**Kick-off: apple gripper for the packing lines**

Our packing halls place dessert apples in trays by hand, because suction cups and hard jaws mark them. The automation team wants an eight-finger electroadhesive film gripper for its UR5 arms and will build and maintain it in-house: 50 a year.

**Work**
- Lift apples of 80 to 90 mm and up to 0.25 kg, with the arm accelerating at up to 1 m/s².
- Open or close the fingers within 1 s.
- Keep inside a 320 mm circle when open; trays and guards stand close.
- Aim for 300 g, as people work beside the arm.

**Arm and supply**
- Flange ISO 9409-1-50-4-M6, 63 mm across, under a 75 mm wrist. The last joint needs 150 degrees of free turn.
- 24 V and at most 8 W from the control box. There is no compressed air. The wrist's tool socket stays capped, so the supply comes down outside the arm.
- On a protective stop, movement halts and the fruit stays held.

**People and knocks**
- Touching a damaged finger may draw no more than 0.5 mA, even with one component failed. Fingers fall below 60 V within 2 s of switching off.
- Staff lead the arm by the gripper: 50 N sideways at the body's lower edge. Any rigid moving part takes a 20 N push, and the supply lead a 30 N pull.
- The hall is dry and indoors. Fruit arrives dry, and equipment is wiped with a damp cloth, never hosed.

**Building it**
- Our workshop makes small batches of automation equipment. There is no budget for moulds or dies, and one technician assembles.
- Aim for €1,000 each in parts and shop time.
- Fingers wear. The line's fitter must be able to change them with hand tools.

The designer's answer:

**What the apple and the people ask**

A 0.25 kg apple accelerated at 1 m/s² needs 0.25 × (9.81 + 1) = 2.7 N of hold. The other cases are 50 N sideways at the lower edge, 20 N on a rigid moving part and 30 N on the lead. The first sizes the films and the second the backbone.

**Getting enough film onto a round fruit**

1. **Eight films, each 26 mm wide.** Side by side they meet at a radius of 13 / tan 22.5° = 31.4 mm. That leaves room round an 80 mm apple, but little grip on anything much smaller.

2. **Four strips per film.** A flat film can't curve both ways. I estimate that an unslit one clings over 6.5 mm of its width and 31 mm of its length. At 0.67 kPa of shear, eight give 8 × 6.5 × 31 × 0.00067 = 1.1 N, which drops the apple. Three 0.2 mm slits let the strips settle separately over about 17 mm, giving 2.8 N. A tape tab ties their tips.

3. **A laminate 0.075 mm thick.** It has 25 µm of polyester backing and a 50 µm cover, half of it hot melt, into which the 15 µm copper poles sink. The cling itself must wrap the film on. Another 25 µm of polyester would make it (0.1/0.075)³ = 2.4 times as stiff, more than I expect the cling to bend.

4. **+2 kV and −2 kV.** One pole at 4 kV would put 4 kV across the 35 µm over the copper when the fruit is earthed, or 114 kV/mm. Splitting the voltage halves that to 57 kV/mm.

**Carrying limp films to the fruit**

5. **A spring wire over each film.** Stiff fingers would need their own compliance to suit different apples. A 0.3 mm wire of 301 stainless arches from a lever to the fingertip and gives as it lands. A 0.5 mm wire would be (0.5/0.3)⁴ = 7.7 times as stiff and press the tips instead of letting them settle. The arches reach a radius of 136 mm, so the open hand is 273 mm across.

6. **One drive for all eight.** Eight servos would mean eight drivers and sets of leads, against the cost aim; an air cylinder has no air. One stepper with a lead screw lifts a disc 17 mm. Eight links pull up 16 mm cranks, and the levers swing 64 degrees.

7. **Motor margin.** 16 mN·m on a 2 mm lead at 45% gives about 22 N, and roughly half at 900 rpm. Wires, weight and friction ask about 1 N. At 30 mm/s the stroke takes 0.57 s. A Hall switch marks the open position and steps are counted from there.

**Hanging the hand from one column**

8. **Column instead of shell.** A shell from flange to body would surround the linkage and need a window for every arm. One turned 6061 column on the tool axis carries the hand, centres the motor, guides the disc and stops it both ways.

9. **The cross-pin slots must bear the sideways push.** The 12.68 mm stem has a 6.5 mm bore and 3 mm slots there, leaving a section modulus of about 120 mm³. 50 N × 88 mm / 120 mm³ = 37 MPa. Even trebled at the slots' ends, that is 111 MPa against 6061-T6's yield of about 275.

10. **The disc must not jam.** Its guide is 12.5 mm long. With friction of 0.2, a one-sided push jams it beyond 12.5 / (2 × 0.2) = 31 mm from the axis; the links push at 19.5 mm.

11. **Levers and links in PA12.** A 20 N push at the arm's tip gives 20 × 11 / 9.6 = 23 MPa where the 4.6 mm arm starts to flare. At the ends of travel the crank's lever is only 16 × cos 33° = 13.4 mm, so the link carries 20 × 22/13.4 = 33 N, or about 35 MPa at its knee. PA12 bears about 48.

**Bringing 24 V in and keeping 2 kV inside**

12. **A rigid duct for the lead.** A loose lead would swing among the wires, and the column is filled by its rod. A sintered bar carries the lead past the wrist, 8 mm clear of it, and turns with the flange. This leaves the last joint free from −20 to +155 degrees.

13. **Two boards in a closed case.** The upper holds the regulators, controller and motor driver. The lower holds both converters and is potted. Sixteen spring contacts press on the film pads, each in its own cell of a foam pad.

14. **Resistors limit a touch.** Each contact has 100 MΩ behind a common 10 MΩ: 2 kV / 110 MΩ = 0.018 mA. With the 100 MΩ failed short it is 0.2 mA. Bleeders discharge the films.

15. **Stop and interlock are separate.** A protective stop halts the motor and leaves the adhesion on. The service interlock cuts the converters' feed.

**Making 50 a year without moulds**

- Housing and bridge: printed ABS, with lug bores reamed in line.
- Case, disc, levers, links and bar: sintered PA12, which suits the fine forks and the cable groove.
- Floor: milled ABS, because films bend over its edge and need a smooth round.
- Column and plunger rod: turned 6061. Adapter: milled 6061.
- Finger wires: 301 spring wire, bent to their arch.
- Films, foil, tabs and foam: laser cut. The foil is cut on its backing, so no loose comb is handled.
- Bought: stepper with screw and nut, converters, spring contacts, shoulder screws, clevis pins, and a lead with a six-pin M8 plug that can't enter the arm's own socket.

**Assembly and finger changes**

1. Laminate the fingers flat and prove each at 5 kV.
2. Pot the high-voltage board in the case, then fit the control board and gasket.
3. Screw the column to the bridge on a thin film of neutral-cure silicone sealant; insert rod and motor from below; fit the Hall switch; pass the supply lead through its gland.
4. Plug in the leads, close the case with the bridge, lower the housing over both and screw up from below.
5. Pin disc, links and levers on the bench, slide them down the stem, and fit the cross pin and pivot screws.
6. Fit the bar, and press in and tie the lead.
7. Hang pad and films on the case's pegs and screw the floor on.
8. Bond the wires into the levers and tape them to the tips on a height jig.
9. Bolt the adapter to the arm, plug in the column and tighten one M4 screw.

Four floor screws release the roots of all the films. A new film also needs a new tip tab, set on the jig.

**Check against the brief**

The model has none of the changes called for below: it still shows the hand of about 400 g, with copper poles and an estimated hold of 2.8 N.

| Target | Verdict |
|---|---|
| 0.25 kg, 80 to 90 mm, 1 m/s² | To be tested: 2.8 N estimated against 2.7 N. Wrap friction should add some, but the shear figure needs a pull test |
| Open or close in 1 s | Movement met by calculation: 0.57 s at full speed, which leaves 0.43 s for the motor's ramps. Letting go of the fruit while the films discharge is to be tested |
| 320 mm circle | Met: 273 mm |
| 300 g | Missed: about 400 g. Bar, case, bridge, boards, potting and screws make up much of it. No single piece weighs the missing 100 g: before release the buyer must accept 400 g, or the whole hand must be made lighter and its strength proved anew |
| Flange | Met: 63 mm across, four M6 screws on a 50 mm circle and a 6 mm dowel |
| 150 degrees of turn | Met: 175, if set as the joint's safety limit; outside it the bar can strike the wrist |
| 24 V, 8 W | Met: 0.3 A, 7.2 W |
| Fruit held on a protective stop | Missed as it stands: the films stay live as long as the control box keeps its adhesion output on, but a stop can brake harder than 1 m/s². On the way down, 2.8 N holds only up to 2.8 / 0.25 − 9.81 = 1.4 m/s². Before release the arm's braking must be measured and the hold raised to match, which means working out the films' area and cling anew. A full power loss drops the fruit as the films discharge |
| 0.5 mA touch | Missed for an instant: the steady current is 0.2 mA with one resistor failed, but the charge already on the film passes no resistor and exceeds 0.5 mA until it is spent. At about 0.5 nF × 2 kV = 1 µC a pole it is a slight static spark, still to be tested and put to the buyer before release; if the buyer's limit covers it, the copper must give way to resistive poles |
| Below 60 V in 2 s | To be tested: 1.5 s estimated |
| 50 N on the body | To be tested: the column's slots see 37 MPa, but the bridge's inserts see up to 58 N each and need a pull test |
| 20 N on a moving part | Lever met by calculation, at 23 MPa. The link, at 35 of PA12's 48 MPa, the disc and the printed lugs are to be tested. Such a push can slip the motor, which must then find its open position again |
| 30 N on the lead | To be tested: about 43 MPa estimated in the bar, close to PA12's 48. It is no handle |
| Damp wiping | To be tested: the case's rim, the cable and the contacts have foam seals, and the column's seat on the bridge, which carries the hand and so can't rest on foam, is to get silicone sealant, which isn't in the model yet. The linkage is open and must be dried |
| Finger change | Met with hand tools and the jig |
| €1,000 | Not costed. One motor, mould-free pieces and bought drive parts serve it, but part prices and shop hours must be added up before release |

design.py (build123d, millimetres) builds the pieces and their assembly, and ends with product, the parts list, where each made piece names the folder of its shop programs. Its other words: bodies: what moves as one, the first standing still; joins: how the copies of a body hold; joints: a tree, each at 0 in the pose drawn; after: joints that move first; stops: copies that meet at the end of a range; loops: pins that close a linkage; couples: gears, screws, belts and cables; cables: drawn only; order: each copy with the way it comes from, and how far; show: about six seconds of the product at work; stands: false if it is held, hung or bolted down; mounted: what a wall, door or bench holds; along: threaded on before the wire is fixed; prop: only held or worked on; part_of: the larger machine; in_place: wound, tied or threaded where it sits; limbs: a latch, tab or flap that bends as part of its piece; carries: the load of its use; yearly: how many are made in a year; spec: the ratings, loads, sizes and flows of such a product; aside: pushed off its place meanwhile; drives: what moves each axis; tools: tool points with their payload; unit: two parts of one bought reducer or screw; harnesses: wires and cables with their ends, holds and runs, cut to length. Part 1 of 2:

FILE: design.py
"""Eight-finger electroadhesive film gripper, open above an apple.

The hand hangs from the arm by its column. A stepper slides the disc up the column, eight links rock the levers,
and springy filaments lay the films on the fruit, where +2 kV and -2 kV make them cling.
Heights are measured from the housing's lower edge. In the pieces of one finger, x points outward from the tool axis.
"""
import math

from build123d import *


def way(angle):
    return Vector(math.cos(math.radians(angle)), math.sin(math.radians(angle)))


def walk(start, heading, steps, left=0.0):
    """Edges of a path of straights (length) and bends (radius, angle), or of its parallel so far to the left."""
    at, edges = Vector(start) + way(heading + 90) * left, []
    for step in steps:
        if isinstance(step, tuple):
            radius, angle = math.copysign(step[0], step[1]) - left, step[1]
            centre = at + way(heading + 90) * radius
            edges.append(Edge.make_three_point_arc(at, centre + way(heading - 90 + angle / 2) * radius, centre + way(heading - 90 + angle) * radius))
            heading += angle
        else:
            edges.append(Edge.make_line(at, at + way(heading) * step))
        at = edges[-1] @ 1
    return edges


def crossing(a, from_a, b, from_b):
    """The point at these distances from a and b that lies to the left of the line from a to b."""
    span = (b - a).length
    turn = math.degrees(math.acos((from_a**2 + span**2 - from_b**2) / (2 * from_a * span)))
    return a + (b - a).normalized().rotate(Axis.Z, turn) * from_a


def swing(centre, start, end):
    """Degrees through which a crank turns clockwise."""
    a, b = start - centre, end - centre
    return math.degrees(math.atan2(b.cross(a).Z, a.dot(b)))


# Layout
FINGERS = 8
SECTOR = 360 / FINGERS
FACETS = [SECTOR / 2 + SECTOR * k for k in range(FINGERS)]
DIAGONALS = [45, 135, 225, 315]
HOVER = 118  # of the housing above the table
STROKE = 17

# Fasteners
M2_CLEAR, M3_CLEAR, M4_CLEAR, M6_CLEAR, M3_COUNTERBORE, M4_COUNTERBORE, M6_COUNTERBORE = 2.4, 3.4, 4.5, 6.6, 6.2, 7.5, 11
INSERT_D, INSERT_L = 4, 4
PIN_D, PIN_SEAT, PIN_RUNNING = 2, 2.05, 2.1
CLIP_GROOVE, CLIP_D, CLIP_T, CLIP_PLAY = 1.5, 4, 0.4, 0.2

# Housing
HOUSING_R, HOUSING_H, WALL = 76.5 / 2, 51, 3  # the radius is to the flats
INSIDE_R = HOUSING_R - WALL
SLOT_W, SLOT_DEPTH = 7, 19
PIVOT = Vector(33, 54)
LUG_T, LUG_R, LUG_ROOT = 2.3, 3.5, 40
PIVOT_D, PIVOT_RUNNING, PIVOT_L, PIVOT_THREAD = 3, 3.1, 12, 4  # the shoulder runs through both lugs, so the nut seats on steel and can't pinch them
SHELF_R, RING_INNER, RING_OUTER, RING_TOP = 33.5, 24, 32, 42  # the ring that ties the corners and sits on the bridge

# Levers and links: an arm bears 20 N at its tip, and its filament asks 0.02 N
SIDE_PLAY = 0.2
LEVER_W, HUB_R, ARM_L, ARM_D, ARM_ANGLE = SLOT_W - 2 * SIDE_PLAY, 7, 22, 4.6, 33
CRANK, EYE_R, FORK_ROOT = 16, 2.6, 9
SOCKET_D, SOCKET_L = 0.6, 8
LINK_L, LINK_T, LINK_W, LINK_KNEE = 26.7, 2.4, 3.8, (-5.2, 15)
FORK_W = LINK_T + 2 * SIDE_PLAY
LINK_CIRCLE_R = 19.5
LOWER_PIN = PIVOT - way(ARM_ANGLE) * CRANK
UPPER_PIN = Vector(LINK_CIRCLE_R, LOWER_PIN.Y + math.sqrt(LINK_L**2 - (LOWER_PIN.X - LINK_CIRCLE_R) ** 2))
LINK_LEAN = math.degrees(math.asin((LINK_CIRCLE_R - LOWER_PIN.X) / LINK_L))

# Disc
DISC_D, DISC_T, DISC_Z = 70, 4, 75
DISC_HUB_H, DISC_BORE, NOTCH_PLAY = 9, 12.8, 0.8

# Floor and finger roots
FLOOR_R, FLOOR_T, FLOOR_WELL, FLOOR_EDGE, EXIT_R, FLOOR_SCREW_R = 32, 6, 4, 0.6, 4, 15.5
TAIL_R, TAIL_GAP = 19, 0.3  # where the tails begin, and how far each keeps from its sector's edge
PEGS, PEG_D, PEG_L, ROOT_HOLE, PEG_HOLE, PEG_HOLE_L = [(22, -2.6), (22, 2.6)], 2.4, 2, 2.6, 3, 3
TERMINALS, TERMINAL_D = [(25.7, -6), (25.7, 6)], 4
PAD_R, PAD_T, CONTACT_HOLE = 30, 2, 2.6
SQUEEZED = 0.7  # what is left of a foam seal's thickness

# Fingers: two copper poles on a polyester backing, under one cover film whose hot melt fills the gaps and seals the edges
FILM_W = 26
BACKING_T, FOIL_T, COVER_T = 0.025, 0.015, 0.05  # the cover is 0.025 of polyester and 0.025 of hot melt, limp enough for its own cling to wrap it on the fruit
FILM_T = BACKING_T + COVER_T
DROOP, NECK_L, BELLY, TIP_L = 49, 28, [(66, 12), 0.5, (66, 12), 0.5, (88, 12.5), 0.5, (88, 12.5)], 11.5  # a flat film, as its filament holds it
TAIL_FULL_R = (FILM_W / 2 + TAIL_GAP) / math.tan(math.radians(SECTOR / 2))
FILM_START = (TAIL_R, FLOOR_T)
FILM_PATH = [FLOOR_R - EXIT_R - TAIL_R, (EXIT_R, -DROOP), NECK_L, *BELLY, TIP_L]  # along the gripping face
FILM_LINE = Wire(walk(FILM_START, 0, FILM_PATH))
FILM_L, FILM_TIP = FILM_LINE.length, FILM_LINE @ 1
STRIPS, STRIP_PITCH, SLIT_W = 4, 6.4, 0.2  # hairline slits let each strip lie on a round fruit, and the tab ties their tips
STRIP_TRACKS, TRACK_W, TRACK_PITCH, LEAD_W = 5, 0.5, 1, 1.5  # both edge tracks of every strip are the same pole
COMB_START, COMB_END, SLIT_MARGIN = 39, FILM_L - 5, 3  # along the film from its tail
TAB_T, TAB_LAP, FOLD_R, FOLD_BACK, FOLD_AHEAD, FOLD_SLOT = 0.1, 9, 0.65, 60, 2, 3.3
TAB_FACE_LAP = 4  # on the gripping face the tab ends short of the copper
TIP_PIN = FILM_TIP + Vector(FOLD_AHEAD, FOLD_R)
FOLD_HEEL_R = 0.5
FOLD_SLOPE = (FOLD_R * (1 + way(FOLD_BACK).X) - FOLD_HEEL_R * (1 - way(FOLD_BACK).X) - FILM_T) / way(FOLD_BACK).Y
FOLD_LENGTH = (FOLD_R + FOLD_HEEL_R) * way(FOLD_BACK).Y + FOLD_SLOPE * way(FOLD_BACK).X
TAB_PATH = [TAB_FACE_LAP + FOLD_AHEAD, (FOLD_R, 180 + FOLD_BACK), FOLD_SLOPE, (FOLD_HEEL_R, -FOLD_BACK), TAB_LAP + FOLD_AHEAD - FOLD_LENGTH]  # the sticky face

# Filaments: three arcs between two straights, which take up what is left of the way to the tip
FILAMENT_D, HOOK_R, HOOK_L = 0.3, 1.25, 4.8
FILAMENT_SAG = 5  # degrees that each of the first two arcs is flatter when free: it carries the open finger's weight, and presses the shut one on the fruit
ARCH = [(32, -30), (64, -93), (100, -26)]
SOCKET_END = PIVOT + way(ARM_ANGLE) * (ARM_L - SOCKET_L)
ARRIVAL = ARM_ANGLE + sum(angle for _, angle in ARCH)
LEFT_OVER = TIP_PIN - walk(SOCKET_END, ARM_ANGLE, ARCH)[-1] @ 1
FILAMENT_PATH = [LEFT_OVER.cross(way(ARRIVAL)).Z / way(ARRIVAL - ARM_ANGLE).Y, *ARCH, way(ARM_ANGLE).cross(LEFT_OVER).Z / way(ARRIVAL - ARM_ANGLE).Y - HOOK_R]

# Case and boards
CASE_R, CASE_WALL, LAND_R = INSIDE_R - 0.25, 1.8, TAIL_R - 0.5
CLAMP_Z = FLOOR_T + FILM_T + SQUEEZED * PAD_T
SCALLOP_R, EAR_T, STOP_D, GASKET_T = 3.1, 2.4, 5.4, 1
SHAFT_W, SHAFT_WALL, LEAD_WAY, LEAD_WAY_END = 21.2, 1.2, 5, 13.6  # the shaft round the motor, with a way for its leads
POST_R, POST_D, POST_PILOT, POST_PILOT_L, SEAT_D = 15, 5, 1.7, 6.5, 7
BOARD_PLAY, BOARD_T, BOARD_HOLE, BOARD_GAP = 0.5, 1.6, 2.5, 7
HV_BOARD_Z = FLOOR_T + BOARD_GAP
CONTROL_BOARD_Z = HV_BOARD_Z + BOARD_T + BOARD_GAP
POTTING_TOP = HV_BOARD_Z + BOARD_T + 2.5
CONVERTER, CONVERTER_X = (11.4, 23.4, 6.4), 21
SUPPLY_SOCKET, MOTOR_SOCKET, HALL_SOCKET, LINK_SOCKET, LINK_WINDOW = (0, -26.75), (-28.5, 4.5), (15, 18.5), (0, 21), (6, 9)
SUPPLY_PINS = {"VIN": "brown", "GND": "blue", "MOVE": "black", "GRIP": "white", "RUN": "grey", "INTERLOCK": "pink"}  # nets from pin 1 onward, and their wires' colours
M8_PINS = {"brown": 1, "white": 2, "blue": 3, "black": 4, "grey": 5, "pink": 6}  # six pins, so that it can't go into the arm's own tool socket
MOTOR_PINS = {"A1": "black", "A2": "green", "B2": "blue", "B1": "red"}
HALL_PINS = {"+5V": "red", "GND": "black", "HOME": "blue"}
LINK_PINS = {"GND": "black", "HV_FEED": "red", "HV_SET": "white", "TAP_A": "yellow", "TAP_B": "blue"}
CONTACT_L = BOARD_GAP - COVER_T  # 8 free

# Bridge
DECK_Z = CONTROL_BOARD_Z + BOARD_T + BOARD_GAP
DECK_T, BOSS_D, BOSS_H, RIB_W = 2.4, 8, 6, 3
GLAND_D, GLAND_BORE, GLAND_WAY, GLAND_SEAL_T = 14, 10.6, (9.6, 5.2), 4  # the supply lead's small plug passes through
GROMMET_Y, GROMMET_HOLE, GROMMET_BORE = 23.5, 5.5, 2

# Column
COLUMN_D, STEM_D = 17, 12.68  # the stem is 0.02 under its socket
COLUMN_Z, SHOULDER_Z = DECK_Z + BOSS_H, DISC_Z - DISC_HUB_H
BASE_R, BASE_T, BASE_SCREW_R = 19, 2.5, 15.5
CROSS_D, CROSS_HOLE, CROSS_Z, CROSS_SLOT, OVERRUN = 2.5, 2.6, 69.5, 3, 0.5  # the pin from the rod to the disc's hub
HALL, HALL_Z, HALL_FLAT = (4, 1.5, 3), 43, 4

# Drive; the motor's face is NEMA 8
MOTOR_W, MOTOR_L, MOTOR_PILOT, MOTOR_PILOT_H, MOTOR_HOLES, MOTOR_LEADS_Z = 20, 28, 15, 1.5, 16, 12
SCREW_D, SCREW_L, LEAD = 3.5, 25, 2
NUT_D, NUT_L = 5.95, 5
ROD_Z, ROD_L, ROD_D, ROD_PLAY = 38.5, 34, 6, 0.5  # it touches no bore, and so follows the screw
FOOT_D, FOOT_L, NUT_SEAT, ROD_BORE, ROD_BORE_L = 12, 7, 6, 3.8, 24
MAGNET_D, MAGNET_L, MAGNET_SEAT = 2, 1.5, 2.1
STOP_Z, BORE_TOP = ROD_Z + FOOT_L + STROKE, ROD_Z + ROD_L + STROKE + 0.5
EDGE = 0.3  # lead-in on turned pieces

# Adapter; its upper face is ISO 9409-1-50-4-M6, and its x points to the dowel
ADAPTER_D, ADAPTER_T, ADAPTER_Z, ADAPTER_EDGE = 63, 10, 110.5, 0.5
FLANGE_Z = ADAPTER_Z + ADAPTER_T
BOLT_CIRCLE_R, RECESS_D, RECESS_DEPTH, SPIGOT_H, DOWEL_D, M6_SEAT = 25, 31.5, 6.2, 3, 6, 4
STEM_SOCKET, STEM_DEPTH, LOCK_SEAT = 12.7, 14, 9.5  # an M4 screw from the rear draws the stem against its socket's wall
SPIGOT_D, CROWN_R, CROWN_TOP = RECESS_D - 0.2, 9, STEM_DEPTH + 1.8
WELL_INNER, WELL_OUTER, WELL_DEPTH = 10.3, 18.5, 7.5
ARM_TURN = -22.5  # where the flange's dowel and the tool socket point
LOCK_WAY, LOCK_Z = way(ARM_TURN + 90), ADAPTER_Z + ADAPTER_T / 2
DOWEL_SPOT, DOWEL_TIGHT, DOWEL_DEPTH = Vector(BOLT_CIRCLE_R, 0, ADAPTER_T), 5.97, 6.5
POCKETS, POCKET_R, POCKET_W, POCKET_DEPTH = [(160, 40), (250, 22)], 25, 9, 8.5  # from which angle, and through how many degrees

# Bar, as (y, z): the supply lead's duct, which carries none of the hand. It turns with the flange, and stays 8 mm from the wrist
# from -20 to +155 degrees of the arm's last joint: set that as the joint's safety limit. The hand repeats every 45 degrees.
BAR_W, BAR_T, BAR_Y, BAR_TOP, BAR_EDGE = 10.5, 10, -51, 212, 0.8
LEG_T, LEG_Y, BAR_FOOT = 6.5, SUPPLY_SOCKET[1], COLUMN_Z + BASE_T
KNEE_TOP, KNEE_BOTTOM, BAR_FILLET = 87.5, 78.5, 3.5
HEEL_W, HEEL_T, BAR_PLAY = 4.4, 2.5, 0.3
STUD_D, STUD_L, STUD_HOLE = 5, 5, 5.3  # the stud that steadies it in the adapter
STUD_SPOT = Vector(0, LEG_Y).rotate(Axis.Z, -ARM_TURN)
KEY_W, KEY_L, KEY_EDGE = 3.5, 12, 0.5  # a key through the stud keeps a pull on the lead from twisting the leg
KEYWAY_W, KEYWAY_DEPTH = KEY_W + BAR_PLAY, STUD_L + 1
CABLE_D, GROOVE_W, GROOVE_DEPTH, GROOVE_R, GROOVE_BEND_Z = 3.6, 4, 7.2, 15, 109
GROOVE_TURN = math.degrees(math.acos(1 - (LEG_Y - BAR_Y) / (2 * GROOVE_R)))
GROOVE_START = (BAR_Y, BAR_TOP + GROOVE_W)
GROOVE_PATH = [GROOVE_START[1] - GROOVE_BEND_Z, (GROOVE_R, GROOVE_TURN), (GROOVE_R, -GROOVE_TURN), KNEE_TOP - BAR_FOOT]
NIBS, NIB_R, NIB_GAP = [(BAR_Y, 160), (BAR_Y, 114), (LEG_Y, 74)], 1.5, 3.2  # the lead snaps in behind them
TIE_Z, TIE_W = 206, 4

# The arm's wrist, which the gripper hangs from: its outside only, with its joints locked
WRIST_D, TOOL_FLANGE_H, SEAL_H, SHOULDER_H = 75, 36.5, 3, 2.5
WRIST_AXIS, WRIST_STUB, CAP_SEAM, CAP_SLANT, CAP_END = 44.5, 49, 66, 24, 96
SOCKET_Z, WRIST_SCREW_Z, WRIST_BLEND = 19.5, 31, 5

# Films and filaments bend along their length. Shut, the filaments press the films on the fruit; empty, the tabs meet at a radius of 31.4, and the filaments take up the last of the stroke.
FILM_FLEX, FILAMENT_FLEX = FILM_LINE @ (35 / FILM_L), Vector(67, 71.5)
SHUT_LOWER_PIN = crossing(PIVOT, CRANK, UPPER_PIN + Vector(0, STROKE), LINK_L)
LEVER_SWING = swing(PIVOT, LOWER_PIN, SHUT_LOWER_PIN)
SHUT_FLEX = PIVOT + (FILAMENT_FLEX - PIVOT).rotate(Axis.Z, -LEVER_SWING)
SHUT_TIP = crossing(SHUT_FLEX, (TIP_PIN - FILAMENT_FLEX).length, FILM_FLEX, (TIP_PIN - FILM_FLEX).length)
FINGER_SWING = swing(FILM_FLEX, TIP_PIN, SHUT_TIP)
FILAMENT_SWING, LINK_SWING = -34, 6  # their most, which comes before the stroke's end

UP, DOWN = (Align.CENTER, Align.CENTER, Align.MIN), (Align.CENTER, Align.CENTER, Align.MAX)
CUT = Mode.SUBTRACT
ROUND_FACETS = [Rot(0, 0, angle) for angle in FACETS]
FLOOR_SPOTS = [way(angle - DIAGONALS[0]) * FLOOR_SCREW_R for angle in DIAGONALS]
POST_SPOTS, BASE_SPOTS, SHELF_SPOTS, BOLT_SPOTS = ([way(angle) * radius for angle in DIAGONALS] for radius in (POST_R, BASE_SCREW_R, SHELF_R, BOLT_CIRCLE_R))
HEEL_SPOT = Vector(0, -BASE_SCREW_R)
MOTOR_SPOTS = [way(FACETS[0] + angle) * MOTOR_HOLES / math.sqrt(2) for angle in DIAGONALS]
PEG_SPOTS, CONTACT_SPOTS = ([Vector(spot).rotate(Axis.Z, angle) for angle in FACETS for spot in spots] for spots in (PEGS, TERMINALS))
CONVERTER_SPOTS = [(CONVERTER_X, 0), (-CONVERTER_X, 0)]


def tail_half_width(radius):
    return radius * math.tan(math.radians(SECTOR / 2)) - TAIL_GAP


def drill_point(d):
    return d / 2 / math.tan(math.radians(59))


def turned(profile):
    """The solid of revolution of a profile of (radius, z)."""
    with BuildPart() as part:
        with BuildSketch(Plane.XZ):
            Polygon(*profile, align=None)
        revolve(axis=Axis.Z)
    return part.part


def blind_hole(d, depth):
    """The room that a drill leaves, from z = 0 upward."""
    return turned([(0, 0), (d / 2, 0), (d / 2, depth), (0, depth + drill_point(d))])


def band(start, heading, steps, right, left):
    """The face between two parallels of a path."""
    one, other = walk(start, heading, steps, right), walk(start, heading, steps, left)
    with BuildSketch() as sketch:
        with BuildLine():
            add(one + other)
            Line(one[0] @ 0, other[0] @ 0)
            Line(one[-1] @ 1, other[-1] @ 1)
        make_face()
    return sketch.sketch


def case_outline(inset):
    """The case from above, or a line so far inside it. Four corners are scalloped for its screws."""
    with BuildSketch() as sketch:
        RegularPolygon(CASE_R - inset, FINGERS, major_radius=False)
        with PolarLocations(SHELF_R + 5, 4, DIAGONALS[0]):
            SlotCenterToCenter(10, 2 * (SCALLOP_R + inset), mode=CUT)
    return sketch.sketch


def shaft_outline(outset=0.0, posts=0.0):
    """The room of the motor and its leads, or a line so far outside it; posts: the diameter to take in at each post."""
    with BuildSketch() as sketch:
        with Locations(ROUND_FACETS[FINGERS // 2]):
            RectangleRounded(SHAFT_W + 2 * outset, SHAFT_W + 2 * outset, 2 + outset)
            RectangleRounded(LEAD_WAY_END + outset, LEAD_WAY + 2 * outset, 1 + outset, align=(Align.MIN, Align.CENTER))
        if posts:
            with Locations(*POST_SPOTS):
                Circle(posts / 2)
    return sketch.sketch


def bar_outline():
    front, back, leg_front, leg_back = BAR_Y - BAR_T / 2, BAR_Y + BAR_T / 2, LEG_Y - LEG_T / 2, LEG_Y + LEG_T / 2
    rounded = [(back, ADAPTER_Z - 2 * BAR_PLAY), (front, KNEE_TOP), (leg_front, KNEE_BOTTOM)]
    with BuildSketch() as sketch:
        Polygon((leg_front, BAR_FOOT), (leg_back, BAR_FOOT), (leg_back, rounded[0][1]), rounded[0], (back, BAR_TOP), (front, BAR_TOP), *rounded[1:], align=None)
        fillet([sketch.vertices().sort_by_distance(corner)[0] for corner in rounded], BAR_FILLET)
    return sketch.sketch


# ---------------------------------------------------------------- made pieces

def make_housing():
    with BuildPart() as lugs:
        with BuildSketch(Plane.XZ.offset(SLOT_W / 2), Plane.XZ.offset(-SLOT_W / 2 - LUG_T)):
            with BuildLine():
                crown = CenterArc(PIVOT, LUG_R, 25, 155)
                Polyline(crown @ 1, (PIVOT.X - LUG_R, HOUSING_H - 3), (INSIDE_R, LUG_ROOT), (HOUSING_R - 0.5, LUG_ROOT), (HOUSING_R - 0.5, HOUSING_H), crown @ 0)
            make_face()
        extrude(amount=LUG_T)
        with Locations(Pos(PIVOT.X, 0, PIVOT.Y) * Rot(-90, 0, 0)):
            Cylinder(PIVOT_D / 2, PIVOT_L, mode=CUT)
    with BuildPart() as part:
        with BuildSketch():
            RegularPolygon(HOUSING_R, FINGERS, major_radius=False)
            RegularPolygon(INSIDE_R, FINGERS, major_radius=False, mode=CUT)
        extrude(amount=HOUSING_H)
        chamfer(part.faces().sort_by(Axis.Z)[0].inner_wires()[0].edges(), 1.4)  # room for the films
        with BuildSketch(*[Plane((0, 0, HOUSING_H), x_dir=(0, 0, 1), z_dir=way(angle)) for angle in FACETS]):
            SlotOverall(2 * SLOT_DEPTH, SLOT_W)
        extrude(amount=HOUSING_R + 1, mode=CUT)
        with Locations(*ROUND_FACETS):
            add(lugs.part)
        # Ring, set back behind the slots
        with BuildSketch(Plane.XY.offset(COLUMN_Z)):
            RegularPolygon(INSIDE_R + 1, FINGERS, major_radius=False)
            RegularPolygon(RING_INNER, FINGERS, major_radius=False, mode=CUT)
            with PolarLocations(RING_OUTER + SLOT_W, FINGERS, FACETS[0]):
                SlotOverall(2 * SLOT_W, SLOT_W, mode=CUT)
            with Locations(SUPPLY_SOCKET):
                Circle(GLAND_D / 2 + 0.5, mode=CUT)
        extrude(amount=RING_TOP - COLUMN_Z)
        with Locations(*[spot + Vector(0, 0, COLUMN_Z) for spot in SHELF_SPOTS]):
            Cylinder(INSERT_D / 2, INSERT_L, align=UP, mode=CUT)
            Cylinder(M3_CLEAR / 2, RING_TOP - COLUMN_Z, align=UP, mode=CUT)
    return part.part


def make_bridge():
    """The deck under the column's base. It carries the housing and is the case's lid."""
    with BuildPart() as part:
        with BuildSketch():
            RegularPolygon(CASE_R, FINGERS, major_radius=False)
        extrude(amount=DECK_T)
        chamfer(part.edges().group_by(Axis.Z)[-1], 0.6)
        Cylinder(BASE_R, BOSS_H, align=UP)
        with Locations(*SHELF_SPOTS):
            Cylinder(BOSS_D / 2, BOSS_H, align=UP)
        with PolarLocations(SHELF_R / 2, 4, DIAGONALS[0]):
            Box(SHELF_R, RIB_W, BOSS_H - 0.6, align=UP)
        with BuildSketch():
            RectangleRounded(SHAFT_W, SHAFT_W, 2, rotation=FACETS[0])
            with Locations(*BASE_SPOTS, HEEL_SPOT, *SHELF_SPOTS):
                Circle(M3_CLEAR / 2)
            with Locations((0, GROMMET_Y)):
                Circle(GROMMET_HOLE / 2)
        extrude(amount=BOSS_H, mode=CUT)
        with Locations(*[spot + Vector(0, 0, BOSS_H) for spot in (*BASE_SPOTS, HEEL_SPOT)]):
            Cylinder(INSERT_D / 2, INSERT_L, align=DOWN, mode=CUT)
        # Gland: the bar's foot squeezes a foam ring round the supply lead
        with Locations(SUPPLY_SOCKET):
            Cylinder(GLAND_D / 2, RING_TOP - DECK_Z, align=UP)
            with Locations((0, 0, BAR_FOOT - SQUEEZED * GLAND_SEAL_T - DECK_Z)):
                Cylinder(GLAND_BORE / 2, RING_TOP, align=UP, mode=CUT)
        chamfer(part.edges().group_by(Axis.Z)[-1].sort_by(SortBy.RADIUS)[0], 0.5)
        with Locations((0, LEG_Y, BAR_FOOT - BAR_PLAY - DECK_Z)):
            Box(HEEL_W + 2 * BAR_PLAY, GLAND_D, GLAND_D, align=(Align.CENTER, Align.MIN, Align.MIN), mode=CUT)
        with BuildSketch(Plane(SUPPLY_SOCKET)):
            RectangleRounded(*GLAND_WAY, 1)
        extrude(amount=BOSS_H, mode=CUT)
        with BuildSketch(Plane(SUPPLY_SOCKET)):
            RectangleRounded(GLAND_WAY[0] + 2, GLAND_WAY[1] + 2, 2)
        extrude(amount=DECK_T, taper=25, mode=CUT)
    return part.part


def make_case():
    """The closed cup round both boards. Its underside clamps the fingers' tails, which hang on its pegs, and seats the floor."""
    rim, bottom = DECK_Z - SQUEEZED * GASKET_T, CLAMP_Z + CASE_WALL
    with BuildPart() as part:
        extrude(Pos(0, 0, CLAMP_Z) * case_outline(0), amount=rim - CLAMP_Z)
        chamfer(part.edges().group_by(Axis.Z)[0], 0.5)
        with BuildSketch(Plane.XY.offset(DECK_Z - EAR_T)):
            RegularPolygon(CASE_R, FINGERS, major_radius=False)
        extrude(amount=rim - DECK_Z + EAR_T)
        extrude(Pos(0, 0, bottom) * case_outline(CASE_WALL), amount=rim, mode=CUT)
        with Locations(*[spot + Vector(0, 0, DECK_Z) for spot in SHELF_SPOTS]):
            Cylinder(STOP_D / 2, EAR_T, align=DOWN)
            Cylinder(M3_CLEAR / 2, EAR_T, align=DOWN, mode=CUT)
        with BuildSketch(Plane.XY.offset(FLOOR_T)):
            RegularPolygon(LAND_R, FINGERS, major_radius=False)
        extrude(amount=CLAMP_Z - FLOOR_T)
        with Locations(*[spot + Vector(0, 0, FLOOR_T - PEG_L) for spot in PEG_SPOTS]):
            Cylinder(PEG_D / 2, CLAMP_Z - FLOOR_T + PEG_L, align=UP)
        chamfer(part.edges().group_by(Axis.Z)[0], 0.4)
        extrude(Pos(0, 0, bottom) * shaft_outline(SHAFT_WALL), amount=POTTING_TOP + 1 - bottom)
        with Locations(*[spot + Vector(0, 0, CONTROL_BOARD_Z) for spot in POST_SPOTS]):
            Cylinder(POST_D / 2, CONTROL_BOARD_Z - bottom, align=DOWN)
            Cylinder(POST_PILOT / 2, POST_PILOT_L, align=DOWN, mode=CUT)
        with Locations(*[spot + Vector(0, 0, FLOOR_T) for spot in FLOOR_SPOTS]):
            Cylinder(SEAT_D / 2, BOARD_GAP, align=UP)
            Cylinder(INSERT_D / 2, INSERT_L, align=UP, mode=CUT)
            Cylinder(M3_CLEAR / 2, INSERT_L + 1.5, align=UP, mode=CUT)
        extrude(shaft_outline(), amount=rim, mode=CUT)
        with Locations(*CONTACT_SPOTS):
            Cylinder(CONTACT_HOLE / 2, bottom, align=UP, mode=CUT)
    return part.part


def make_case_gasket():
    with BuildPart() as part:
        with BuildSketch():
            RegularPolygon(CASE_R, FINGERS, major_radius=False)
            with Locations(*SHELF_SPOTS):
                Circle(STOP_D / 2, mode=CUT)
        extrude(amount=GASKET_T)
        extrude(case_outline(CASE_WALL), amount=GASKET_T, mode=CUT)
    return part.part


def make_gland_seal():
    with BuildPart() as part:
        Cylinder(GLAND_BORE / 2, GLAND_SEAL_T, align=UP)
        Hole(CABLE_D / 2)
    return part.part


def make_floor():
    with BuildPart() as part:
        with BuildSketch():
            RegularPolygon(FLOOR_R, FINGERS, major_radius=False)
        extrude(amount=FLOOR_T)
        fillet(part.edges().group_by(Axis.Z)[-1], EXIT_R)
        chamfer(part.edges().group_by(Axis.Z)[0], FLOOR_EDGE)
        with Locations((0, 0, FLOOR_T)):
            Cylinder(MOTOR_W / 2, FLOOR_WELL, align=DOWN, mode=CUT)
        with Locations(*FLOOR_SPOTS):
            Cylinder(M3_CLEAR / 2, FLOOR_T, align=UP, mode=CUT)
            Cylinder(M3_COUNTERBORE / 2, FLOOR_T / 2, align=UP, mode=CUT)
        with Locations(*[spot + Vector(0, 0, FLOOR_T) for spot in PEG_SPOTS]):
            Cylinder(PEG_HOLE / 2, PEG_HOLE_L, align=DOWN, mode=CUT)
    return part.part


def make_clamp_pad():
    """Closed-cell foam over all eight tails, which seals each contact in a cell of its own."""
    with BuildPart() as part:
        with BuildSketch():
            RegularPolygon(PAD_R, FINGERS, major_radius=False)
            RegularPolygon(TAIL_R, FINGERS, major_radius=False, mode=CUT)
            with Locations(*PEG_SPOTS):
                Circle(PEG_D / 2, mode=CUT)
            with Locations(*CONTACT_SPOTS):
                Circle(CONTACT_HOLE / 2, mode=CUT)
        extrude(amount=PAD_T)
    return part.part


def reach(length):
    """The radius at which the film is, so far from its tail."""
    return (FILM_LINE @ (length / FILM_L)).X


def layer(below, above, plan):
    """One layer of the finger, cut to an outline seen from above."""
    with BuildPart() as part:
        extrude(Plane.XZ * band(FILM_START, 0, FILM_PATH, below, above), amount=FILM_W, both=True)
        extrude(plan, amount=HOVER, both=True, mode=Mode.INTERSECT)
    return part.part


def slits(along=reach):
    start, end = along(COMB_START + SLIT_MARGIN), along(FILM_L) + SLIT_MARGIN
    with BuildSketch() as sketch:
        with Locations(((start + end) / 2, 0)), GridLocations(0, STRIP_PITCH, 1, STRIPS - 1):
            SlotOverall(end - start, SLIT_W)
    return sketch.sketch


def film_outline(terminals=()):
    side = [(TAIL_R, tail_half_width(TAIL_R)), (TAIL_FULL_R, FILM_W / 2), (FILM_TIP.X + 1, FILM_W / 2)]
    with BuildSketch() as sketch:
        Polygon(*[(x, -y) for x, y in side], *side[::-1], align=None)
        add(slits(), mode=CUT)
        with Locations(*PEGS):
            Circle(ROOT_HOLE / 2, mode=CUT)
        for terminal in terminals:
            with Locations(terminal):
                Circle(CONTACT_HOLE / 2, mode=CUT)
    return sketch.sketch


def pole_outline(pole, along=reach):
    """Contact pad, lead and comb in one. Pole 0 has its bus at the root; pole 1 runs round the edge of every strip in turn."""
    strips = [[(strip - (STRIPS - 1) / 2) * STRIP_PITCH + (k - (STRIP_TRACKS - 1) / 2) * TRACK_PITCH for k in range(1 - pole, STRIP_TRACKS, 2)] for strip in range(STRIPS)]
    edges = [y for tracks in strips for y in (tracks[0] - TRACK_W / 2, tracks[-1] + TRACK_W / 2)]
    pad, lead, feed, root = TERMINALS[pole][0] - TAIL_R, TERMINALS[pole][1] - LEAD_W / 2, COMB_START - 2 * LEAD_W * pole, COMB_START + (TRACK_PITCH - TRACK_W) * pole
    runs = [(pad, feed, lead, lead + LEAD_W), (feed - LEAD_W, feed, lead if pole else edges[0], edges[-1])]
    runs += [(root, COMB_END - TRACK_PITCH * (1 - pole), y - TRACK_W / 2, y + TRACK_W / 2) for tracks in strips for y in tracks]
    if pole:
        runs += [(feed, root, edges[-1] - TRACK_W, edges[-1])]
        runs += [(COMB_END - TRACK_W, COMB_END, *span) for span in zip(edges[::2], edges[1::2])] + [(root, root + TRACK_W, *span) for span in zip(edges[1::2], edges[2::2])]
    with BuildSketch() as sketch:
        with Locations((along(pad), TERMINALS[pole][1])):
            Circle(TERMINAL_D / 2)
        for start, end, y0, y1 in runs:
            with Locations((along(start), y0)):
                Rectangle(along(end) - along(start), y1 - y0, align=Align.MIN)
    return sketch.sketch


def make_finger():
    return layer(COVER_T, FILM_T, film_outline(TERMINALS))


def make_inner_electrode():
    return layer(COVER_T - FOIL_T, COVER_T, pole_outline(0))


def make_outer_electrode():
    return layer(COVER_T - FOIL_T, COVER_T, pole_outline(1))


def make_dielectric():
    """One film from tail to tip; the copper sinks into its hot melt."""
    with BuildPart() as part:
        add(layer(0, COVER_T, film_outline()))
        for pole in (0, 1):
            add(layer(COVER_T - FOIL_T, FILM_T, pole_outline(pole)), mode=CUT)
    return part.part


def make_tip_tab():
    """Tape folded round the filament's ferrule, which turns 80 degrees in it. Inside the eye the adhesive is deadened with talc."""
    with BuildPart() as part:
        extrude(Plane.XZ * band((-TAB_FACE_LAP, 0), 0, TAB_PATH, -TAB_T, 0), amount=FILM_W / 2, both=True)
        Box(2 * FOLD_AHEAD, FOLD_SLOT, 6 * FOLD_R, align=(Align.MIN, Align.CENTER, Align.CENTER), mode=CUT)
        Box(3 * TAB_LAP, FOLD_SLOT, 3 * FOLD_R, align=UP, mode=CUT)
    return part.part


def make_filament():
    arch = [Plane.XZ * edge for edge in walk(SOCKET_END, ARM_ANGLE, FILAMENT_PATH)]
    with BuildPart() as part:
        with BuildLine() as path:
            add(arch)
            hook = TangentArc(arch[-1] @ 1, (TIP_PIN.X, HOOK_R, TIP_PIN.Y), tangent=arch[-1] % 1)
            Line(hook @ 1, hook @ 1 + Vector(0, HOOK_L, 0))
        with BuildSketch(Plane(arch[0] @ 0, z_dir=arch[0] % 0)):
            Circle(FILAMENT_D / 2)
        sweep(path=path.wire())
    return part.part


def make_lever():
    taper = math.degrees(math.asin((HUB_R - EYE_R) / CRANK))
    with BuildPart() as arm:
        with BuildSketch() as profile:
            with BuildLine():
                flare = JernArc((ARM_L / 2, ARM_D / 2), (-1, 0), 9, -48)
                Polyline(flare @ 1, (2, (flare @ 1).Y), (2, 0), (ARM_L, 0), (ARM_L, ARM_D / 2), flare @ 0)
            make_face()
            fillet(profile.vertices().group_by(Axis.X)[-1].sort_by(Axis.Y)[-1], 0.8)
        revolve(axis=Axis.X)
        Box(3 * ARM_L, LEVER_W - 1.6, ARM_L, mode=Mode.INTERSECT)
    with BuildPart() as part:
        with BuildSketch(Plane.XZ):
            with BuildLine():
                hub = CenterArc((0, 0), HUB_R, -90 - taper, 180 + 2 * taper)
                eye = CenterArc((-CRANK, 0), EYE_R, 90 + taper, 180 - 2 * taper)
                Line(hub @ 1, eye @ 0)
                Line(eye @ 1, hub @ 0)
            make_face()
        extrude(amount=LEVER_W / 2, both=True)
        fillet(part.edges().filter_by(Plane.XZ), 0.7)
        add(arm.part)
        with Locations((-FORK_ROOT, 0, 0)):
            Box(CRANK, FORK_W, 2 * HUB_R, align=(Align.MAX, Align.CENTER, Align.CENTER), mode=CUT)
        with BuildSketch(Plane.XZ):
            Circle(PIVOT_RUNNING / 2)
            with Locations((-CRANK, 0)):
                Circle(PIN_SEAT / 2)
        extrude(amount=LEVER_W, both=True, mode=CUT)
        with BuildSketch(Plane.YZ.offset(ARM_L)):
            Circle(SOCKET_D / 2)
        extrude(amount=-SOCKET_L, mode=CUT)
    return part.part


def make_link():
    with BuildPart() as part:
        with BuildSketch(Plane.XZ):
            with BuildLine() as spine:
                FilletPolyline((0, 0), LINK_KNEE, (0, LINK_L), radius=8)
            SlotArc(spine.wire(), LINK_W)
            with Locations((0, 0), (0, LINK_L)):
                Circle(EYE_R)
                Circle(PIN_RUNNING / 2, mode=CUT)
        extrude(amount=LINK_T / 2, both=True)
    return part.part


def make_disc():
    drop = DISC_Z - UPPER_PIN.Y
    with BuildPart() as fork:
        with BuildSketch(Plane.XZ):
            with Locations((LINK_CIRCLE_R, -drop)):
                Rectangle(2 * EYE_R, drop, align=(Align.CENTER, Align.MIN))
                Circle(EYE_R)
                Circle(PIN_SEAT / 2, mode=CUT)
        extrude(amount=LEVER_W / 2, both=True)
        Box(DISC_D, FORK_W, DISC_D, mode=CUT)
    with BuildPart() as part:
        Cylinder(DISC_D / 2, DISC_T, align=UP)
        chamfer(part.edges().filter_by(GeomType.CIRCLE), 0.4)
        Cylinder(COLUMN_D / 2, DISC_HUB_H, align=DOWN)
        Hole(DISC_BORE / 2)
        chamfer(part.edges().group_by(Axis.Z)[0].sort_by(SortBy.RADIUS)[0], 0.5)
        with Locations(Pos(0, 0, CROSS_Z - DISC_Z) * Rot(90, 0, 0)):
            Cylinder(CROSS_HOLE / 2, COLUMN_D + 1, mode=CUT)
        with Locations(HEEL_SPOT):
            Cylinder(M3_COUNTERBORE / 2, DISC_T, align=UP, mode=CUT)  # the way to the bar's screw
        with Locations(*ROUND_FACETS):
            add(fork.part)
        with BuildSketch():
            with Locations((0, LEG_Y + LEG_T / 2 + NOTCH_PLAY)):
                RectangleRounded(BAR_W + 2 * NOTCH_PLAY, 20, 0.8, align=(Align.CENTER, Align.MAX))
        extrude(amount=DISC_T, mode=CUT)
    return part.part


def column_profile():
    """The outside from the top down, as (radius, z)."""
    stem, barrel, top = STEM_D / 2, COLUMN_D / 2, ADAPTER_Z + STEM_DEPTH
    return [(stem - 2 * EDGE, top), (stem, top - 2 * EDGE), (stem, SHOULDER_Z), (barrel, SHOULDER_Z), (barrel, BAR_FOOT + 2 * EDGE), (barrel + 2 * EDGE, BAR_FOOT),
            (BASE_R - EDGE, BAR_FOOT), (BASE_R, BAR_FOOT - EDGE), (BASE_R, COLUMN_Z)]


def make_column():
    """Carries the hand from the adapter, centres the motor, guides the disc and stops it both ways."""
    pilot, wide, narrow, seat = MOTOR_PILOT / 2, (FOOT_D + ROD_PLAY) / 2, (ROD_D + ROD_PLAY) / 2, COLUMN_Z + MOTOR_PILOT_H + EDGE
    with BuildPart() as part:
        add(turned([(0, ADAPTER_Z + STEM_DEPTH), *column_profile(), (pilot + EDGE, COLUMN_Z), (pilot, COLUMN_Z + EDGE), (pilot, seat), (wide, seat),
                    (wide, STOP_Z), (narrow, STOP_Z), (narrow, BORE_TOP), (0, BORE_TOP + drill_point(2 * narrow))]))
        with BuildSketch(Plane.XZ):
            with Locations((0, CROSS_Z + STROKE / 2)):
                SlotCenterToCenter(STROKE + 2 * OVERRUN, CROSS_SLOT, rotation=90)
        extrude(amount=COLUMN_D, both=True, mode=CUT)
        with Locations((0, COLUMN_D / 2, HALL_Z)):
            Box(COLUMN_D, 2 * HALL[1], HALL_FLAT, mode=CUT)
        with Locations(Plane((0, 0, LOCK_Z), z_dir=LOCK_WAY)):
            Cylinder(2, COLUMN_D, mode=CUT)
        with BuildSketch(Plane.XY.offset(COLUMN_Z)):
            with Locations(*BASE_SPOTS, HEEL_SPOT):
                Circle(M3_CLEAR / 2)
            with Locations(*MOTOR_SPOTS):
                Circle(M2_CLEAR / 2)
        extrude(amount=BASE_T, mode=CUT)
    return part.part


def make_rod():
    seat, foot, stem, bore = NUT_SEAT / 2, FOOT_D / 2, ROD_D / 2, ROD_BORE / 2
    with BuildPart() as part:
        add(turned([(0, ROD_BORE_L + drill_point(ROD_BORE)), (bore, ROD_BORE_L), (bore, NUT_L), (seat, NUT_L), (seat, EDGE), (seat + EDGE, 0), (foot, 0),
                    (foot, FOOT_L - EDGE), (foot - EDGE, FOOT_L), (stem, FOOT_L), (stem, ROD_L - EDGE), (stem - EDGE, ROD_L), (0, ROD_L)]))
        with Locations(Pos(0, 0, CROSS_Z - ROD_Z) * Rot(90, 0, 0)):
            Cylinder(CROSS_HOLE / 2, FOOT_D, mode=CUT)
        add(Pos(0, foot, HALL_Z - ROD_Z) * Rot(90, 0, 0) * blind_hole(MAGNET_SEAT, MAGNET_L), mode=CUT)
    return part.part


def make_bar():
    side = Plane.YZ.offset(-BAR_W / 2)
    with BuildPart() as key:
        with Locations((0, LEG_Y + LEG_T / 2, ADAPTER_Z)):
            Box(KEY_W, KEY_L, 2 * STUD_L, align=(Align.CENTER, Align.MAX, Align.CENTER))
        chamfer(key.edges().group_by(Axis.Z)[-1], KEY_EDGE)
    with BuildPart() as part:
        extrude(side * bar_outline(), amount=BAR_W, dir=(1, 0, 0))
        flanks = part.faces().filter_by(Axis.X)
        fillet([edge for edge in flanks.edges() if any(edge in face.edges() for face in part.faces() if face.normal_at().Y < -0.1)], BAR_EDGE)
        with Locations((0, LEG_Y, BAR_FOOT)):
            Cylinder((GLAND_BORE - BAR_PLAY) / 2, RING_TOP - BAR_FOOT + 2 * BAR_PLAY, align=UP)
            add(make_ring(GLAND_D, GLAND_BORE - BAR_PLAY, RING_TOP - BAR_FOOT + 2 * BAR_PLAY), mode=CUT)
        with BuildSketch(Plane(HEEL_SPOT + Vector(0, 0, BAR_FOOT))):
            Rectangle(HEEL_W, HEEL_SPOT.Y - LEG_Y, align=(Align.CENTER, Align.MAX))
            Circle(M3_COUNTERBORE / 2)
            Circle(M3_CLEAR / 2, mode=CUT)
        extrude(amount=HEEL_T)
        add(Pos(0, LEG_Y, ADAPTER_Z - STUD_L / 2) * make_pin(STUD_D, 1.5 * STUD_L))
        add(key.part)
        extrude(side * band(GROOVE_START, -90, GROOVE_PATH, -GROOVE_W / 2, GROOVE_W / 2), amount=GROOVE_DEPTH, dir=(1, 0, 0), mode=CUT)
        with Locations(*[Plane((-CABLE_D / 2 - 1, y + s * GROOVE_W / 2, z), z_dir=(0, -s, 0)) for y, z in NIBS for s in (-1, 1)]):
            Cone(NIB_R, NIB_R / 2, (GROOVE_W - NIB_GAP) / 2, align=UP)
        with Locations((0, BAR_Y, TIE_Z)):
            Box(BAR_W, BAR_T, TIE_W, align=(Align.MAX, Align.CENTER, Align.CENTER), mode=CUT)  # here a tie bears on the lead
    return part.part


def adapter_pocket(start, span):
    with BuildSketch() as sketch:
        with BuildLine():
            spine = CenterArc((0, 0), POCKET_R, start, span)
        SlotArc(spine, POCKET_W)
    return sketch.sketch


def adapter_keyway():
    """The slot for the bar's key, through the stud's hole and out to the rim."""
    with BuildSketch() as sketch:
        with Locations(Rot(0, 0, -ARM_TURN) * Pos(0, LEG_Y + (LEG_T - KEY_L) / 2)):
            SlotCenterToCenter(KEY_L, KEYWAY_W, rotation=90)
    return sketch.sketch


def make_adapter():
    """It is bolted to the arm first; the column's stem then plugs into its socket."""
    with BuildPart() as part:
        Cylinder(ADAPTER_D / 2, ADAPTER_T, align=UP)
        chamfer(part.edges().filter_by(GeomType.CIRCLE), ADAPTER_EDGE)
        Cylinder(SPIGOT_D / 2, ADAPTER_T + SPIGOT_H, align=UP)
        chamfer(part.edges().group_by(Axis.Z)[-1], ADAPTER_EDGE)
        Cylinder(CROWN_R, CROWN_TOP, align=UP)
        Cylinder(STEM_SOCKET / 2, STEM_DEPTH, align=UP, mode=CUT)
        chamfer(part.edges().group_by(Axis.Z)[0].sort_by(SortBy.RADIUS)[0], ADAPTER_EDGE)
        add(make_ring(2 * WELL_OUTER, 2 * WELL_INNER, WELL_DEPTH), mode=CUT)
        for pocket in POCKETS:
            extrude(Pos(0, 0, ADAPTER_T) * adapter_pocket(*pocket), amount=POCKET_DEPTH, dir=(0, 0, -1), mode=CUT)
        with Locations(*BOLT_SPOTS):
            Cylinder(M6_CLEAR / 2, ADAPTER_T, align=UP, mode=CUT)
            Cylinder(M6_COUNTERBORE / 2, M6_SEAT, align=UP, mode=CUT)
        add(Pos(DOWEL_SPOT) * Rot(180, 0, 0) * blind_hole(DOWEL_TIGHT, DOWEL_DEPTH), mode=CUT)
        add(Pos(STUD_SPOT) * blind_hole(STUD_HOLE, KEYWAY_DEPTH), mode=CUT)
        extrude(adapter_keyway(), amount=KEYWAY_DEPTH, mode=CUT)
        with Locations(Pos(0, 0, ADAPTER_T / 2) * Rot(-90, 0, 0)):
            Cylinder(M4_CLEAR / 2, ADAPTER_D, align=UP, mode=CUT)
            with Locations((0, 0, LOCK_SEAT)):
                Cylinder(M4_COUNTERBORE / 2, ADAPTER_D, align=UP, mode=CUT)
    return part.part


def make_control_board():
    """The motor's leads come up through the notch, and the converters' through the window."""
    with BuildPart() as part:
        extrude(case_outline(CASE_WALL + BOARD_PLAY), amount=BOARD_T)
        extrude(shaft_outline(), amount=BOARD_T, mode=CUT)
        with BuildSketch():
            with Locations(*POST_SPOTS):
                Circle(BOARD_HOLE / 2)
            with Locations(LINK_SOCKET):
                RectangleRounded(*LINK_WINDOW, 1)
        extrude(amount=BOARD_T, mode=CUT)
    return part.part


def make_high_voltage_board():
    with BuildPart() as part:
        extrude(case_outline(CASE_WALL + BOARD_PLAY), amount=BOARD_T)
        extrude(shaft_outline(SHAFT_WALL + BOARD_PLAY, POST_D + 2 * BOARD_PLAY), amount=BOARD_T, mode=CUT)
    return part.part


# ---------------------------------------------------------------- bought pieces

def socket_screw(profile, key, depth):
    with BuildPart() as part:
        add(turned(profile))
        with BuildSketch(Plane.XY.offset(max(z for _, z in profile))):
            RegularPolygon(key / 2, 6, major_radius=False)
        extrude(amount=-depth, mode=CUT)
    return part.part


def shank(d, length):
    return [(0, -length), (0.4 * d, -length), (d / 2, 0.1 * d - length)]


def make_cap_screw(d, length, head, key):
    return socket_screw([*shank(d, length), (d / 2, 0), (head / 2, 0), (head / 2, 0.9 * d), (head / 2 - 0.1 * d, d), (0, d)], key, 0.55 * d)


def make_flange_screw():
    return socket_screw([*shank(6, 12), (3, 0), (5.25, 0), (5.25, 0.6), (4.4, 2.1), (2.6, 3.3), (0, 3.3)], 4, 2.1)


def make_pivot_screw():
    r = PIVOT_D / 2 - 0.01
    return socket_screw([*shank(2, PIVOT_L + PIVOT_THREAD), (1, -PIVOT_L), (r, -PIVOT_L), (r, 0), (2.5, 0), (2.5, 1.8), (2.3, 2), (0, 2)], 2, 1.2)


def make_board_screw():
    with BuildPart() as part:
        add(turned([(0, -6.5), (0.2, -6.5), (1.1, -4.7), (1.1, 0), (2.1, 0), (2.1, 1.8), (0, 1.8)]))
        fillet(part.edges().group_by(Axis.Z)[-1], 0.7)
        with Locations(Pos(0, 0, 1.8), Pos(0, 0, 1.8) * Rot(0, 0, 90)):
            Box(2.2, 0.5, 1, align=DOWN, mode=CUT)
    return part.part


def make_pivot_nut():
    with BuildPart() as part:
        with BuildSketch():
            RegularPolygon(2, 6, major_radius=False, rotation=30)
        extrude(amount=1.6)
        with Locations((0, 0, 1.6)):
            Cone(1.9, 1.6, 0.6, align=UP)
        Hole(1)
    return part.part


def make_pin(d, length):
    with BuildPart() as part:
        Cylinder(d / 2, length, align=UP)
        chamfer(part.edges().filter_by(GeomType.CIRCLE), d / 10)
    return part.part


def make_clevis_pin(d, grip):
    """From under its head, with a groove for the clip."""
    r, neck, groove = d / 2, CLIP_GROOVE / 2, grip + CLIP_PLAY
    past = groove + CLIP_T + 0.05
    return turned([(0, -0.8), (1.5 * r, -0.8), (1.5 * r, 0), (r, 0), (r, groove), (neck, groove), (neck, past), (r, past), (r, past + 0.5), (r - EDGE, past + 0.8), (0, past + 0.8)])


def make_clip():
    """Open toward -x."""
    with BuildPart() as part:
        Cylinder(CLIP_D / 2, CLIP_T, align=UP)
        Hole(CLIP_GROOVE / 2)
        Box(CLIP_D, 0.85 * CLIP_GROOVE, CLIP_D, align=(Align.MAX, Align.CENTER, Align.CENTER), mode=CUT)
    return part.part


def make_ring(outer, inner, length, align=UP):
    with BuildPart() as part:
        Cylinder(outer / 2, length, align=align)
        Hole(inner / 2)
    return part.part


def make_potting():
    """Poured under vacuum, with the contacts' tips in a rubber pad and a plug over the socket. It buries both sides of the high-voltage board."""
    bottom, top_side = CLAMP_Z + CASE_WALL, HV_BOARD_Z + BOARD_T
    with BuildPart() as part:
        extrude(Pos(0, 0, bottom) * case_outline(CASE_WALL), amount=POTTING_TOP - bottom)
        extrude(shaft_outline(SHAFT_WALL, POST_D), amount=POTTING_TOP, mode=CUT)
        with Locations(*FLOOR_SPOTS):
            Cylinder(SEAT_D / 2, HV_BOARD_Z, align=UP, mode=CUT)
        with Locations(*[spot + Vector(0, 0, CLAMP_Z) for spot in CONTACT_SPOTS]):
            Cylinder(CONTACT_HOLE / 2, CASE_WALL, align=UP)
        add([Pos(spot.X, spot.Y, HV_BOARD_Z) * make_spring_contact() for spot in CONTACT_SPOTS], mode=CUT)
        add(Pos(0, 0, HV_BOARD_Z) * make_high_voltage_board(), mode=CUT)
        add([Pos(*spot, top_side) * make_block(CONVERTER, 0.8) for spot in CONVERTER_SPOTS], mode=CUT)
        add(Pos(*LINK_SOCKET, top_side) * make_block((*LINK_WINDOW, BOARD_GAP), 1), mode=CUT)
    return part.part


def make_motor():
    """Stator and end bells; the face is at z = 0."""
    with BuildPart() as part:
        Box(MOTOR_W, MOTOR_W, MOTOR_L, align=DOWN)
        chamfer(part.edges().filter_by(Axis.Z), 1.2)
        Cylinder(MOTOR_PILOT / 2 - 0.01, MOTOR_PILOT_H, align=UP)
        Hole(2.03)
        with Locations((0, 0, -MOTOR_L / 2)):
            Cylinder(5.6, 11.2, mode=CUT)
        with GridLocations(MOTOR_HOLES, MOTOR_HOLES, 2, 2):
            Cylinder(1, 3.5, align=DOWN, mode=CUT)
    return part.part


def make_lead_screw():
    """The motor's rotor, whose shaft runs on as the screw."""
    with BuildPart() as part:
        Cylinder(SCREW_D / 2, SCREW_L, align=UP)
        chamfer(part.edges().group_by(Axis.Z)[-1], 0.4)
        Cylinder(2, MOTOR_L - 0.5, align=DOWN)
        with Locations((0, 0, -MOTOR_L / 2)):
            Cylinder(5.5, 11)
    return part.part


def make_block(sizes, radius):
    with BuildPart() as part:
        Box(*sizes, align=UP)
        fillet(part.edges().filter_by(Axis.Z), radius)
    return part.part

def make_spring_contact():
    return turned([(0, -CONTACT_L), (0.3, -CONTACT_L), (0.5, 0.2 - CONTACT_L), (0.5, -5.8), (0.8, -5.8), (0.8, -0.4), (1, -0.4), (1, 0), (0, 0)])


def make_grommet():
    bore, neck, lip = GROMMET_BORE / 2, GROMMET_HOLE / 2, GROMMET_HOLE / 2 + 1
    return turned([(bore, -1), (lip - 0.5, -1), (lip, 0), (neck, 0), (neck, DECK_T), (lip, DECK_T), (lip - 0.5, DECK_T + 1), (bore, DECK_T + 1)])


def wrist_screw():
    """A button head on the wrist's skin, toward +x."""
    r = WRIST_D / 2
    return Rot(0, 90, 0) * socket_screw([(0, r - 1), (2.7, r - 1), (2.7, r + 0.6), (1.7, r + 1.6), (0, r + 1.6)], 2, 1)


def make_tool_flange():
    r = WRIST_D / 2
    with BuildPart() as part:
        add(turned([(0, RECESS_DEPTH), (RECESS_D / 2, RECESS_DEPTH), (RECESS_D / 2, 0), (ADAPTER_D / 2 - 0.5, 0), (ADAPTER_D / 2, 0.5), (ADAPTER_D / 2, 6), (r - 1, 6), (r, 7),
                    (r, 24.7), (r - 0.2, 25), (r, 25.3), (r, 33), (r - 0.5, 33.5), (r, 34), (r, TOOL_FLANGE_H), (0, TOOL_FLANGE_H)]))
        with Locations(*BOLT_SPOTS):
            Cylinder(3, 8, align=UP, mode=CUT)
        with Locations((BOLT_CIRCLE_R, 0)):
            Cylinder(DOWEL_D / 2 + 0.01, 6, align=UP, mode=CUT)
        add(Pos(0, 0, SOCKET_Z) * Rot(0, 90, 0) * turned([(0, r - 1), (4, r - 1), (4, 41), (5.2, 41), (5.2, 46.5), (4.4, 47.3), (0, 47.3)]))  # the capped tool socket
        add(Pos(0, 0, SOCKET_Z + 10) * wrist_screw())
    return part.part


CAP_PLANE = Plane((0, 0, CAP_SEAM), z_dir=(-way(CAP_SLANT).Y, 0, way(CAP_SLANT).X))


def make_wrist_joint():
    with BuildPart() as part:
        Cylinder(WRIST_D / 2, CAP_END, align=UP, rotation=(0, 0, 180))
        with Locations(Pos(0, 0, WRIST_AXIS) * Rot(0, 90, 0)):
            Cylinder(WRIST_D / 2 - 0.5, WRIST_STUB, align=UP)
        fillet(part.edges().filter_by(GeomType.BSPLINE), WRIST_BLEND)
        add(Pos(0, 0, WRIST_SCREW_Z) * Rot(0, 0, 180) * wrist_screw())
        split(bisect_by=CAP_PLANE, keep=Keep.BOTTOM)
    return part.part


def make_wrist_cap():
    with BuildPart() as part:
        with BuildSketch(Plane.XZ) as profile:
            Polygon((0, 40), (WRIST_D / 2 + 0.5, 40), (WRIST_D / 2 + 0.5, CAP_SEAM + 3), (WRIST_D / 2 - 2.5, CAP_END), (0, CAP_END), align=None)
            fillet(profile.vertices().group_by(Axis.Y)[-1].sort_by(Axis.X)[-1], 9)
        revolve(axis=Axis.Z)
        split(bisect_by=CAP_PLANE, keep=Keep.TOP)
    return part.part


def make_apple():
    # Round, and on the tool axis
    with BuildPart() as part:
        with BuildSketch(Plane.XZ):
            with BuildLine():
                skin = walk((9, 0), 0, [(22, 35), (48, 55), (42, 45), (22, 45)])
                add(skin)
                top = JernArc(skin[-1] @ 1, (-1, 0), 15, 55)
                bottom = JernArc(skin[0] @ 0, (-1, 0), 10, -45)
                Polyline(top @ 1, (0, (top @ 1).Y), (0, (bottom @ 1).Y), bottom @ 1)
            make_face()
        revolve(axis=Axis.Z)
    return part.part


# ---------------------------------------------------------------- assembly

def level(z):
    return Pos(0, 0, HOVER + z)


def radial(point, across=0.0):
    """The eight places of a point (radius, height)."""
    return [level(0) * facet * Pos(point.X, across, point.Y) for facet in ROUND_FACETS]


if __name__ == "__main__":
    FLIP, TO_Y, AS_ARM = Rot(180, 0, 0), Rot(-90, 0, 0), Rot(0, 0, ARM_TURN)
    WRIST_3 = level(FLANGE_Z + TOOL_FLANGE_H + SEAL_H) * Rot(0, 0, ARM_TURN + 180)
    STUB = Pos(WRIST_STUB, 0, WRIST_AXIS) * Rot(0, 90, 0)
    WRISTS = [WRIST_3, WRIST_3 * STUB * Pos(0, 0, SHOULDER_H + SEAL_H) * Rot(0, 0, -90)]
    m3, m3_long, m2, flange_screw = make_cap_screw(3, 8, 5.5, 2.5), make_cap_screw(3, 12, 5.5, 2.5), make_cap_screw(2, 5, 3.8, 1.5), make_flange_screw()
    pivot_screw, pivot_nut, board_screw, pin, clip = make_pivot_screw(), make_pivot_nut(), make_board_screw(), make_clevis_pin(PIN_D, LEVER_W), make_clip()
    insert, contact, converter = make_ring(INSERT_D, 3, INSERT_L, DOWN), make_spring_contact(), make_block(CONVERTER, 0.8)
    lever, link, filament, finger, tab = make_lever(), make_link(), make_filament(), make_finger(), make_tip_tab()
    dielectric, inner_comb, outer_comb = make_dielectric(), make_inner_electrode(), make_outer_electrode()
    ferrule = turned([(FILAMENT_D / 2, 0), (0.9, 0), (0.9, 0.2), (0.6, 0.2), (0.6, 5), (FILAMENT_D / 2, 5)])
    wrist_joint, wrist_cap = make_wrist_joint(), make_wrist_cap()
    wrist_band, wrist_ring = make_ring(WRIST_D + 0.6, 60, SEAL_H), make_ring(WRIST_D, 60, SHOULDER_H)
    assembly = Compound(children=[
        level(0) * make_housing(),  # Housing-1
        level(0) * make_bar(),  # Bar-1
        level(ADAPTER_Z) * AS_ARM * make_adapter(),  # Adapter-1
        level(0) * make_column(),  # Column-1
        level(DECK_Z) * make_bridge(),  # Bridge-1
        level(0) * make_case(),  # Case-1
        level(0) * make_floor(),  # Floor-1
        level(DISC_Z) * make_disc(),  # Disc-1
        level(ROD_Z) * make_rod(),  # Plunger rod-1
        level(CROSS_Z) * Pos(0, -COLUMN_D / 2) * TO_Y * make_clevis_pin(CROSS_D, COLUMN_D),  # Cross pin-1
        level(HALL_Z) * Pos(0, FOOT_D / 2 - MAGNET_L) * TO_Y * make_pin(MAGNET_D, MAGNET_L),  # Magnet-1
        level(HALL_Z - HALL[2] / 2) * Pos(0, (COLUMN_D - HALL[1]) / 2) * make_block(HALL, 0.3),  # Hall home switch-1
        level(COLUMN_Z) * ROUND_FACETS[0] * make_motor(),  # Stepper motor-1
        level(COLUMN_Z) * make_lead_screw(),  # Rotor with lead screw-1
        level(ROD_Z) * make_ring(NUT_D, SCREW_D + 0.06, NUT_L),  # Lead nut-1
        *[place * Rot(0, -ARM_ANGLE, 0) * lever for place in radial(PIVOT)],  # Lever
        *[place * TO_Y * pivot_screw for place in radial(PIVOT, SLOT_W / 2 + LUG_T)],  # Pivot screw
        *[place * Rot(90, 0, 0) * pivot_nut for place in radial(PIVOT, SLOT_W / 2 + LUG_T - PIVOT_L)],  # Pivot nut
        *[place * Rot(0, LINK_LEAN, 0) * link for place in radial(LOWER_PIN)],  # Link
        *[place * TO_Y * pin for point in (LOWER_PIN, UPPER_PIN) for place in radial(point, -LEVER_W / 2)],  # Link pin
        *[place * TO_Y * clip for point in (LOWER_PIN, UPPER_PIN) for place in radial(point, LEVER_W / 2 + CLIP_PLAY)],  # Clip
        level(CROSS_Z) * Pos(0, COLUMN_D / 2 + CLIP_PLAY) * TO_Y * Rot(0, 0, 90) * clip,  # Clip-17
        *[place * filament for place in radial(Vector())],  # Filament
        *[place * TO_Y * ferrule for place in radial(TIP_PIN, HOOK_R)],  # Ferrule
        *[place * finger for place in radial(Vector())],  # Finger
        *[place * tab for place in radial(FILM_TIP)],  # Tip tab
        *[place * dielectric for place in radial(Vector())],  # Dielectric
        *[place * inner_comb for place in radial(Vector())],  # Inner electrode
        *[place * outer_comb for place in radial(Vector())],  # Outer electrode
        level(FLOOR_T + FILM_T) * make_clamp_pad(),  # Clamp pad-1
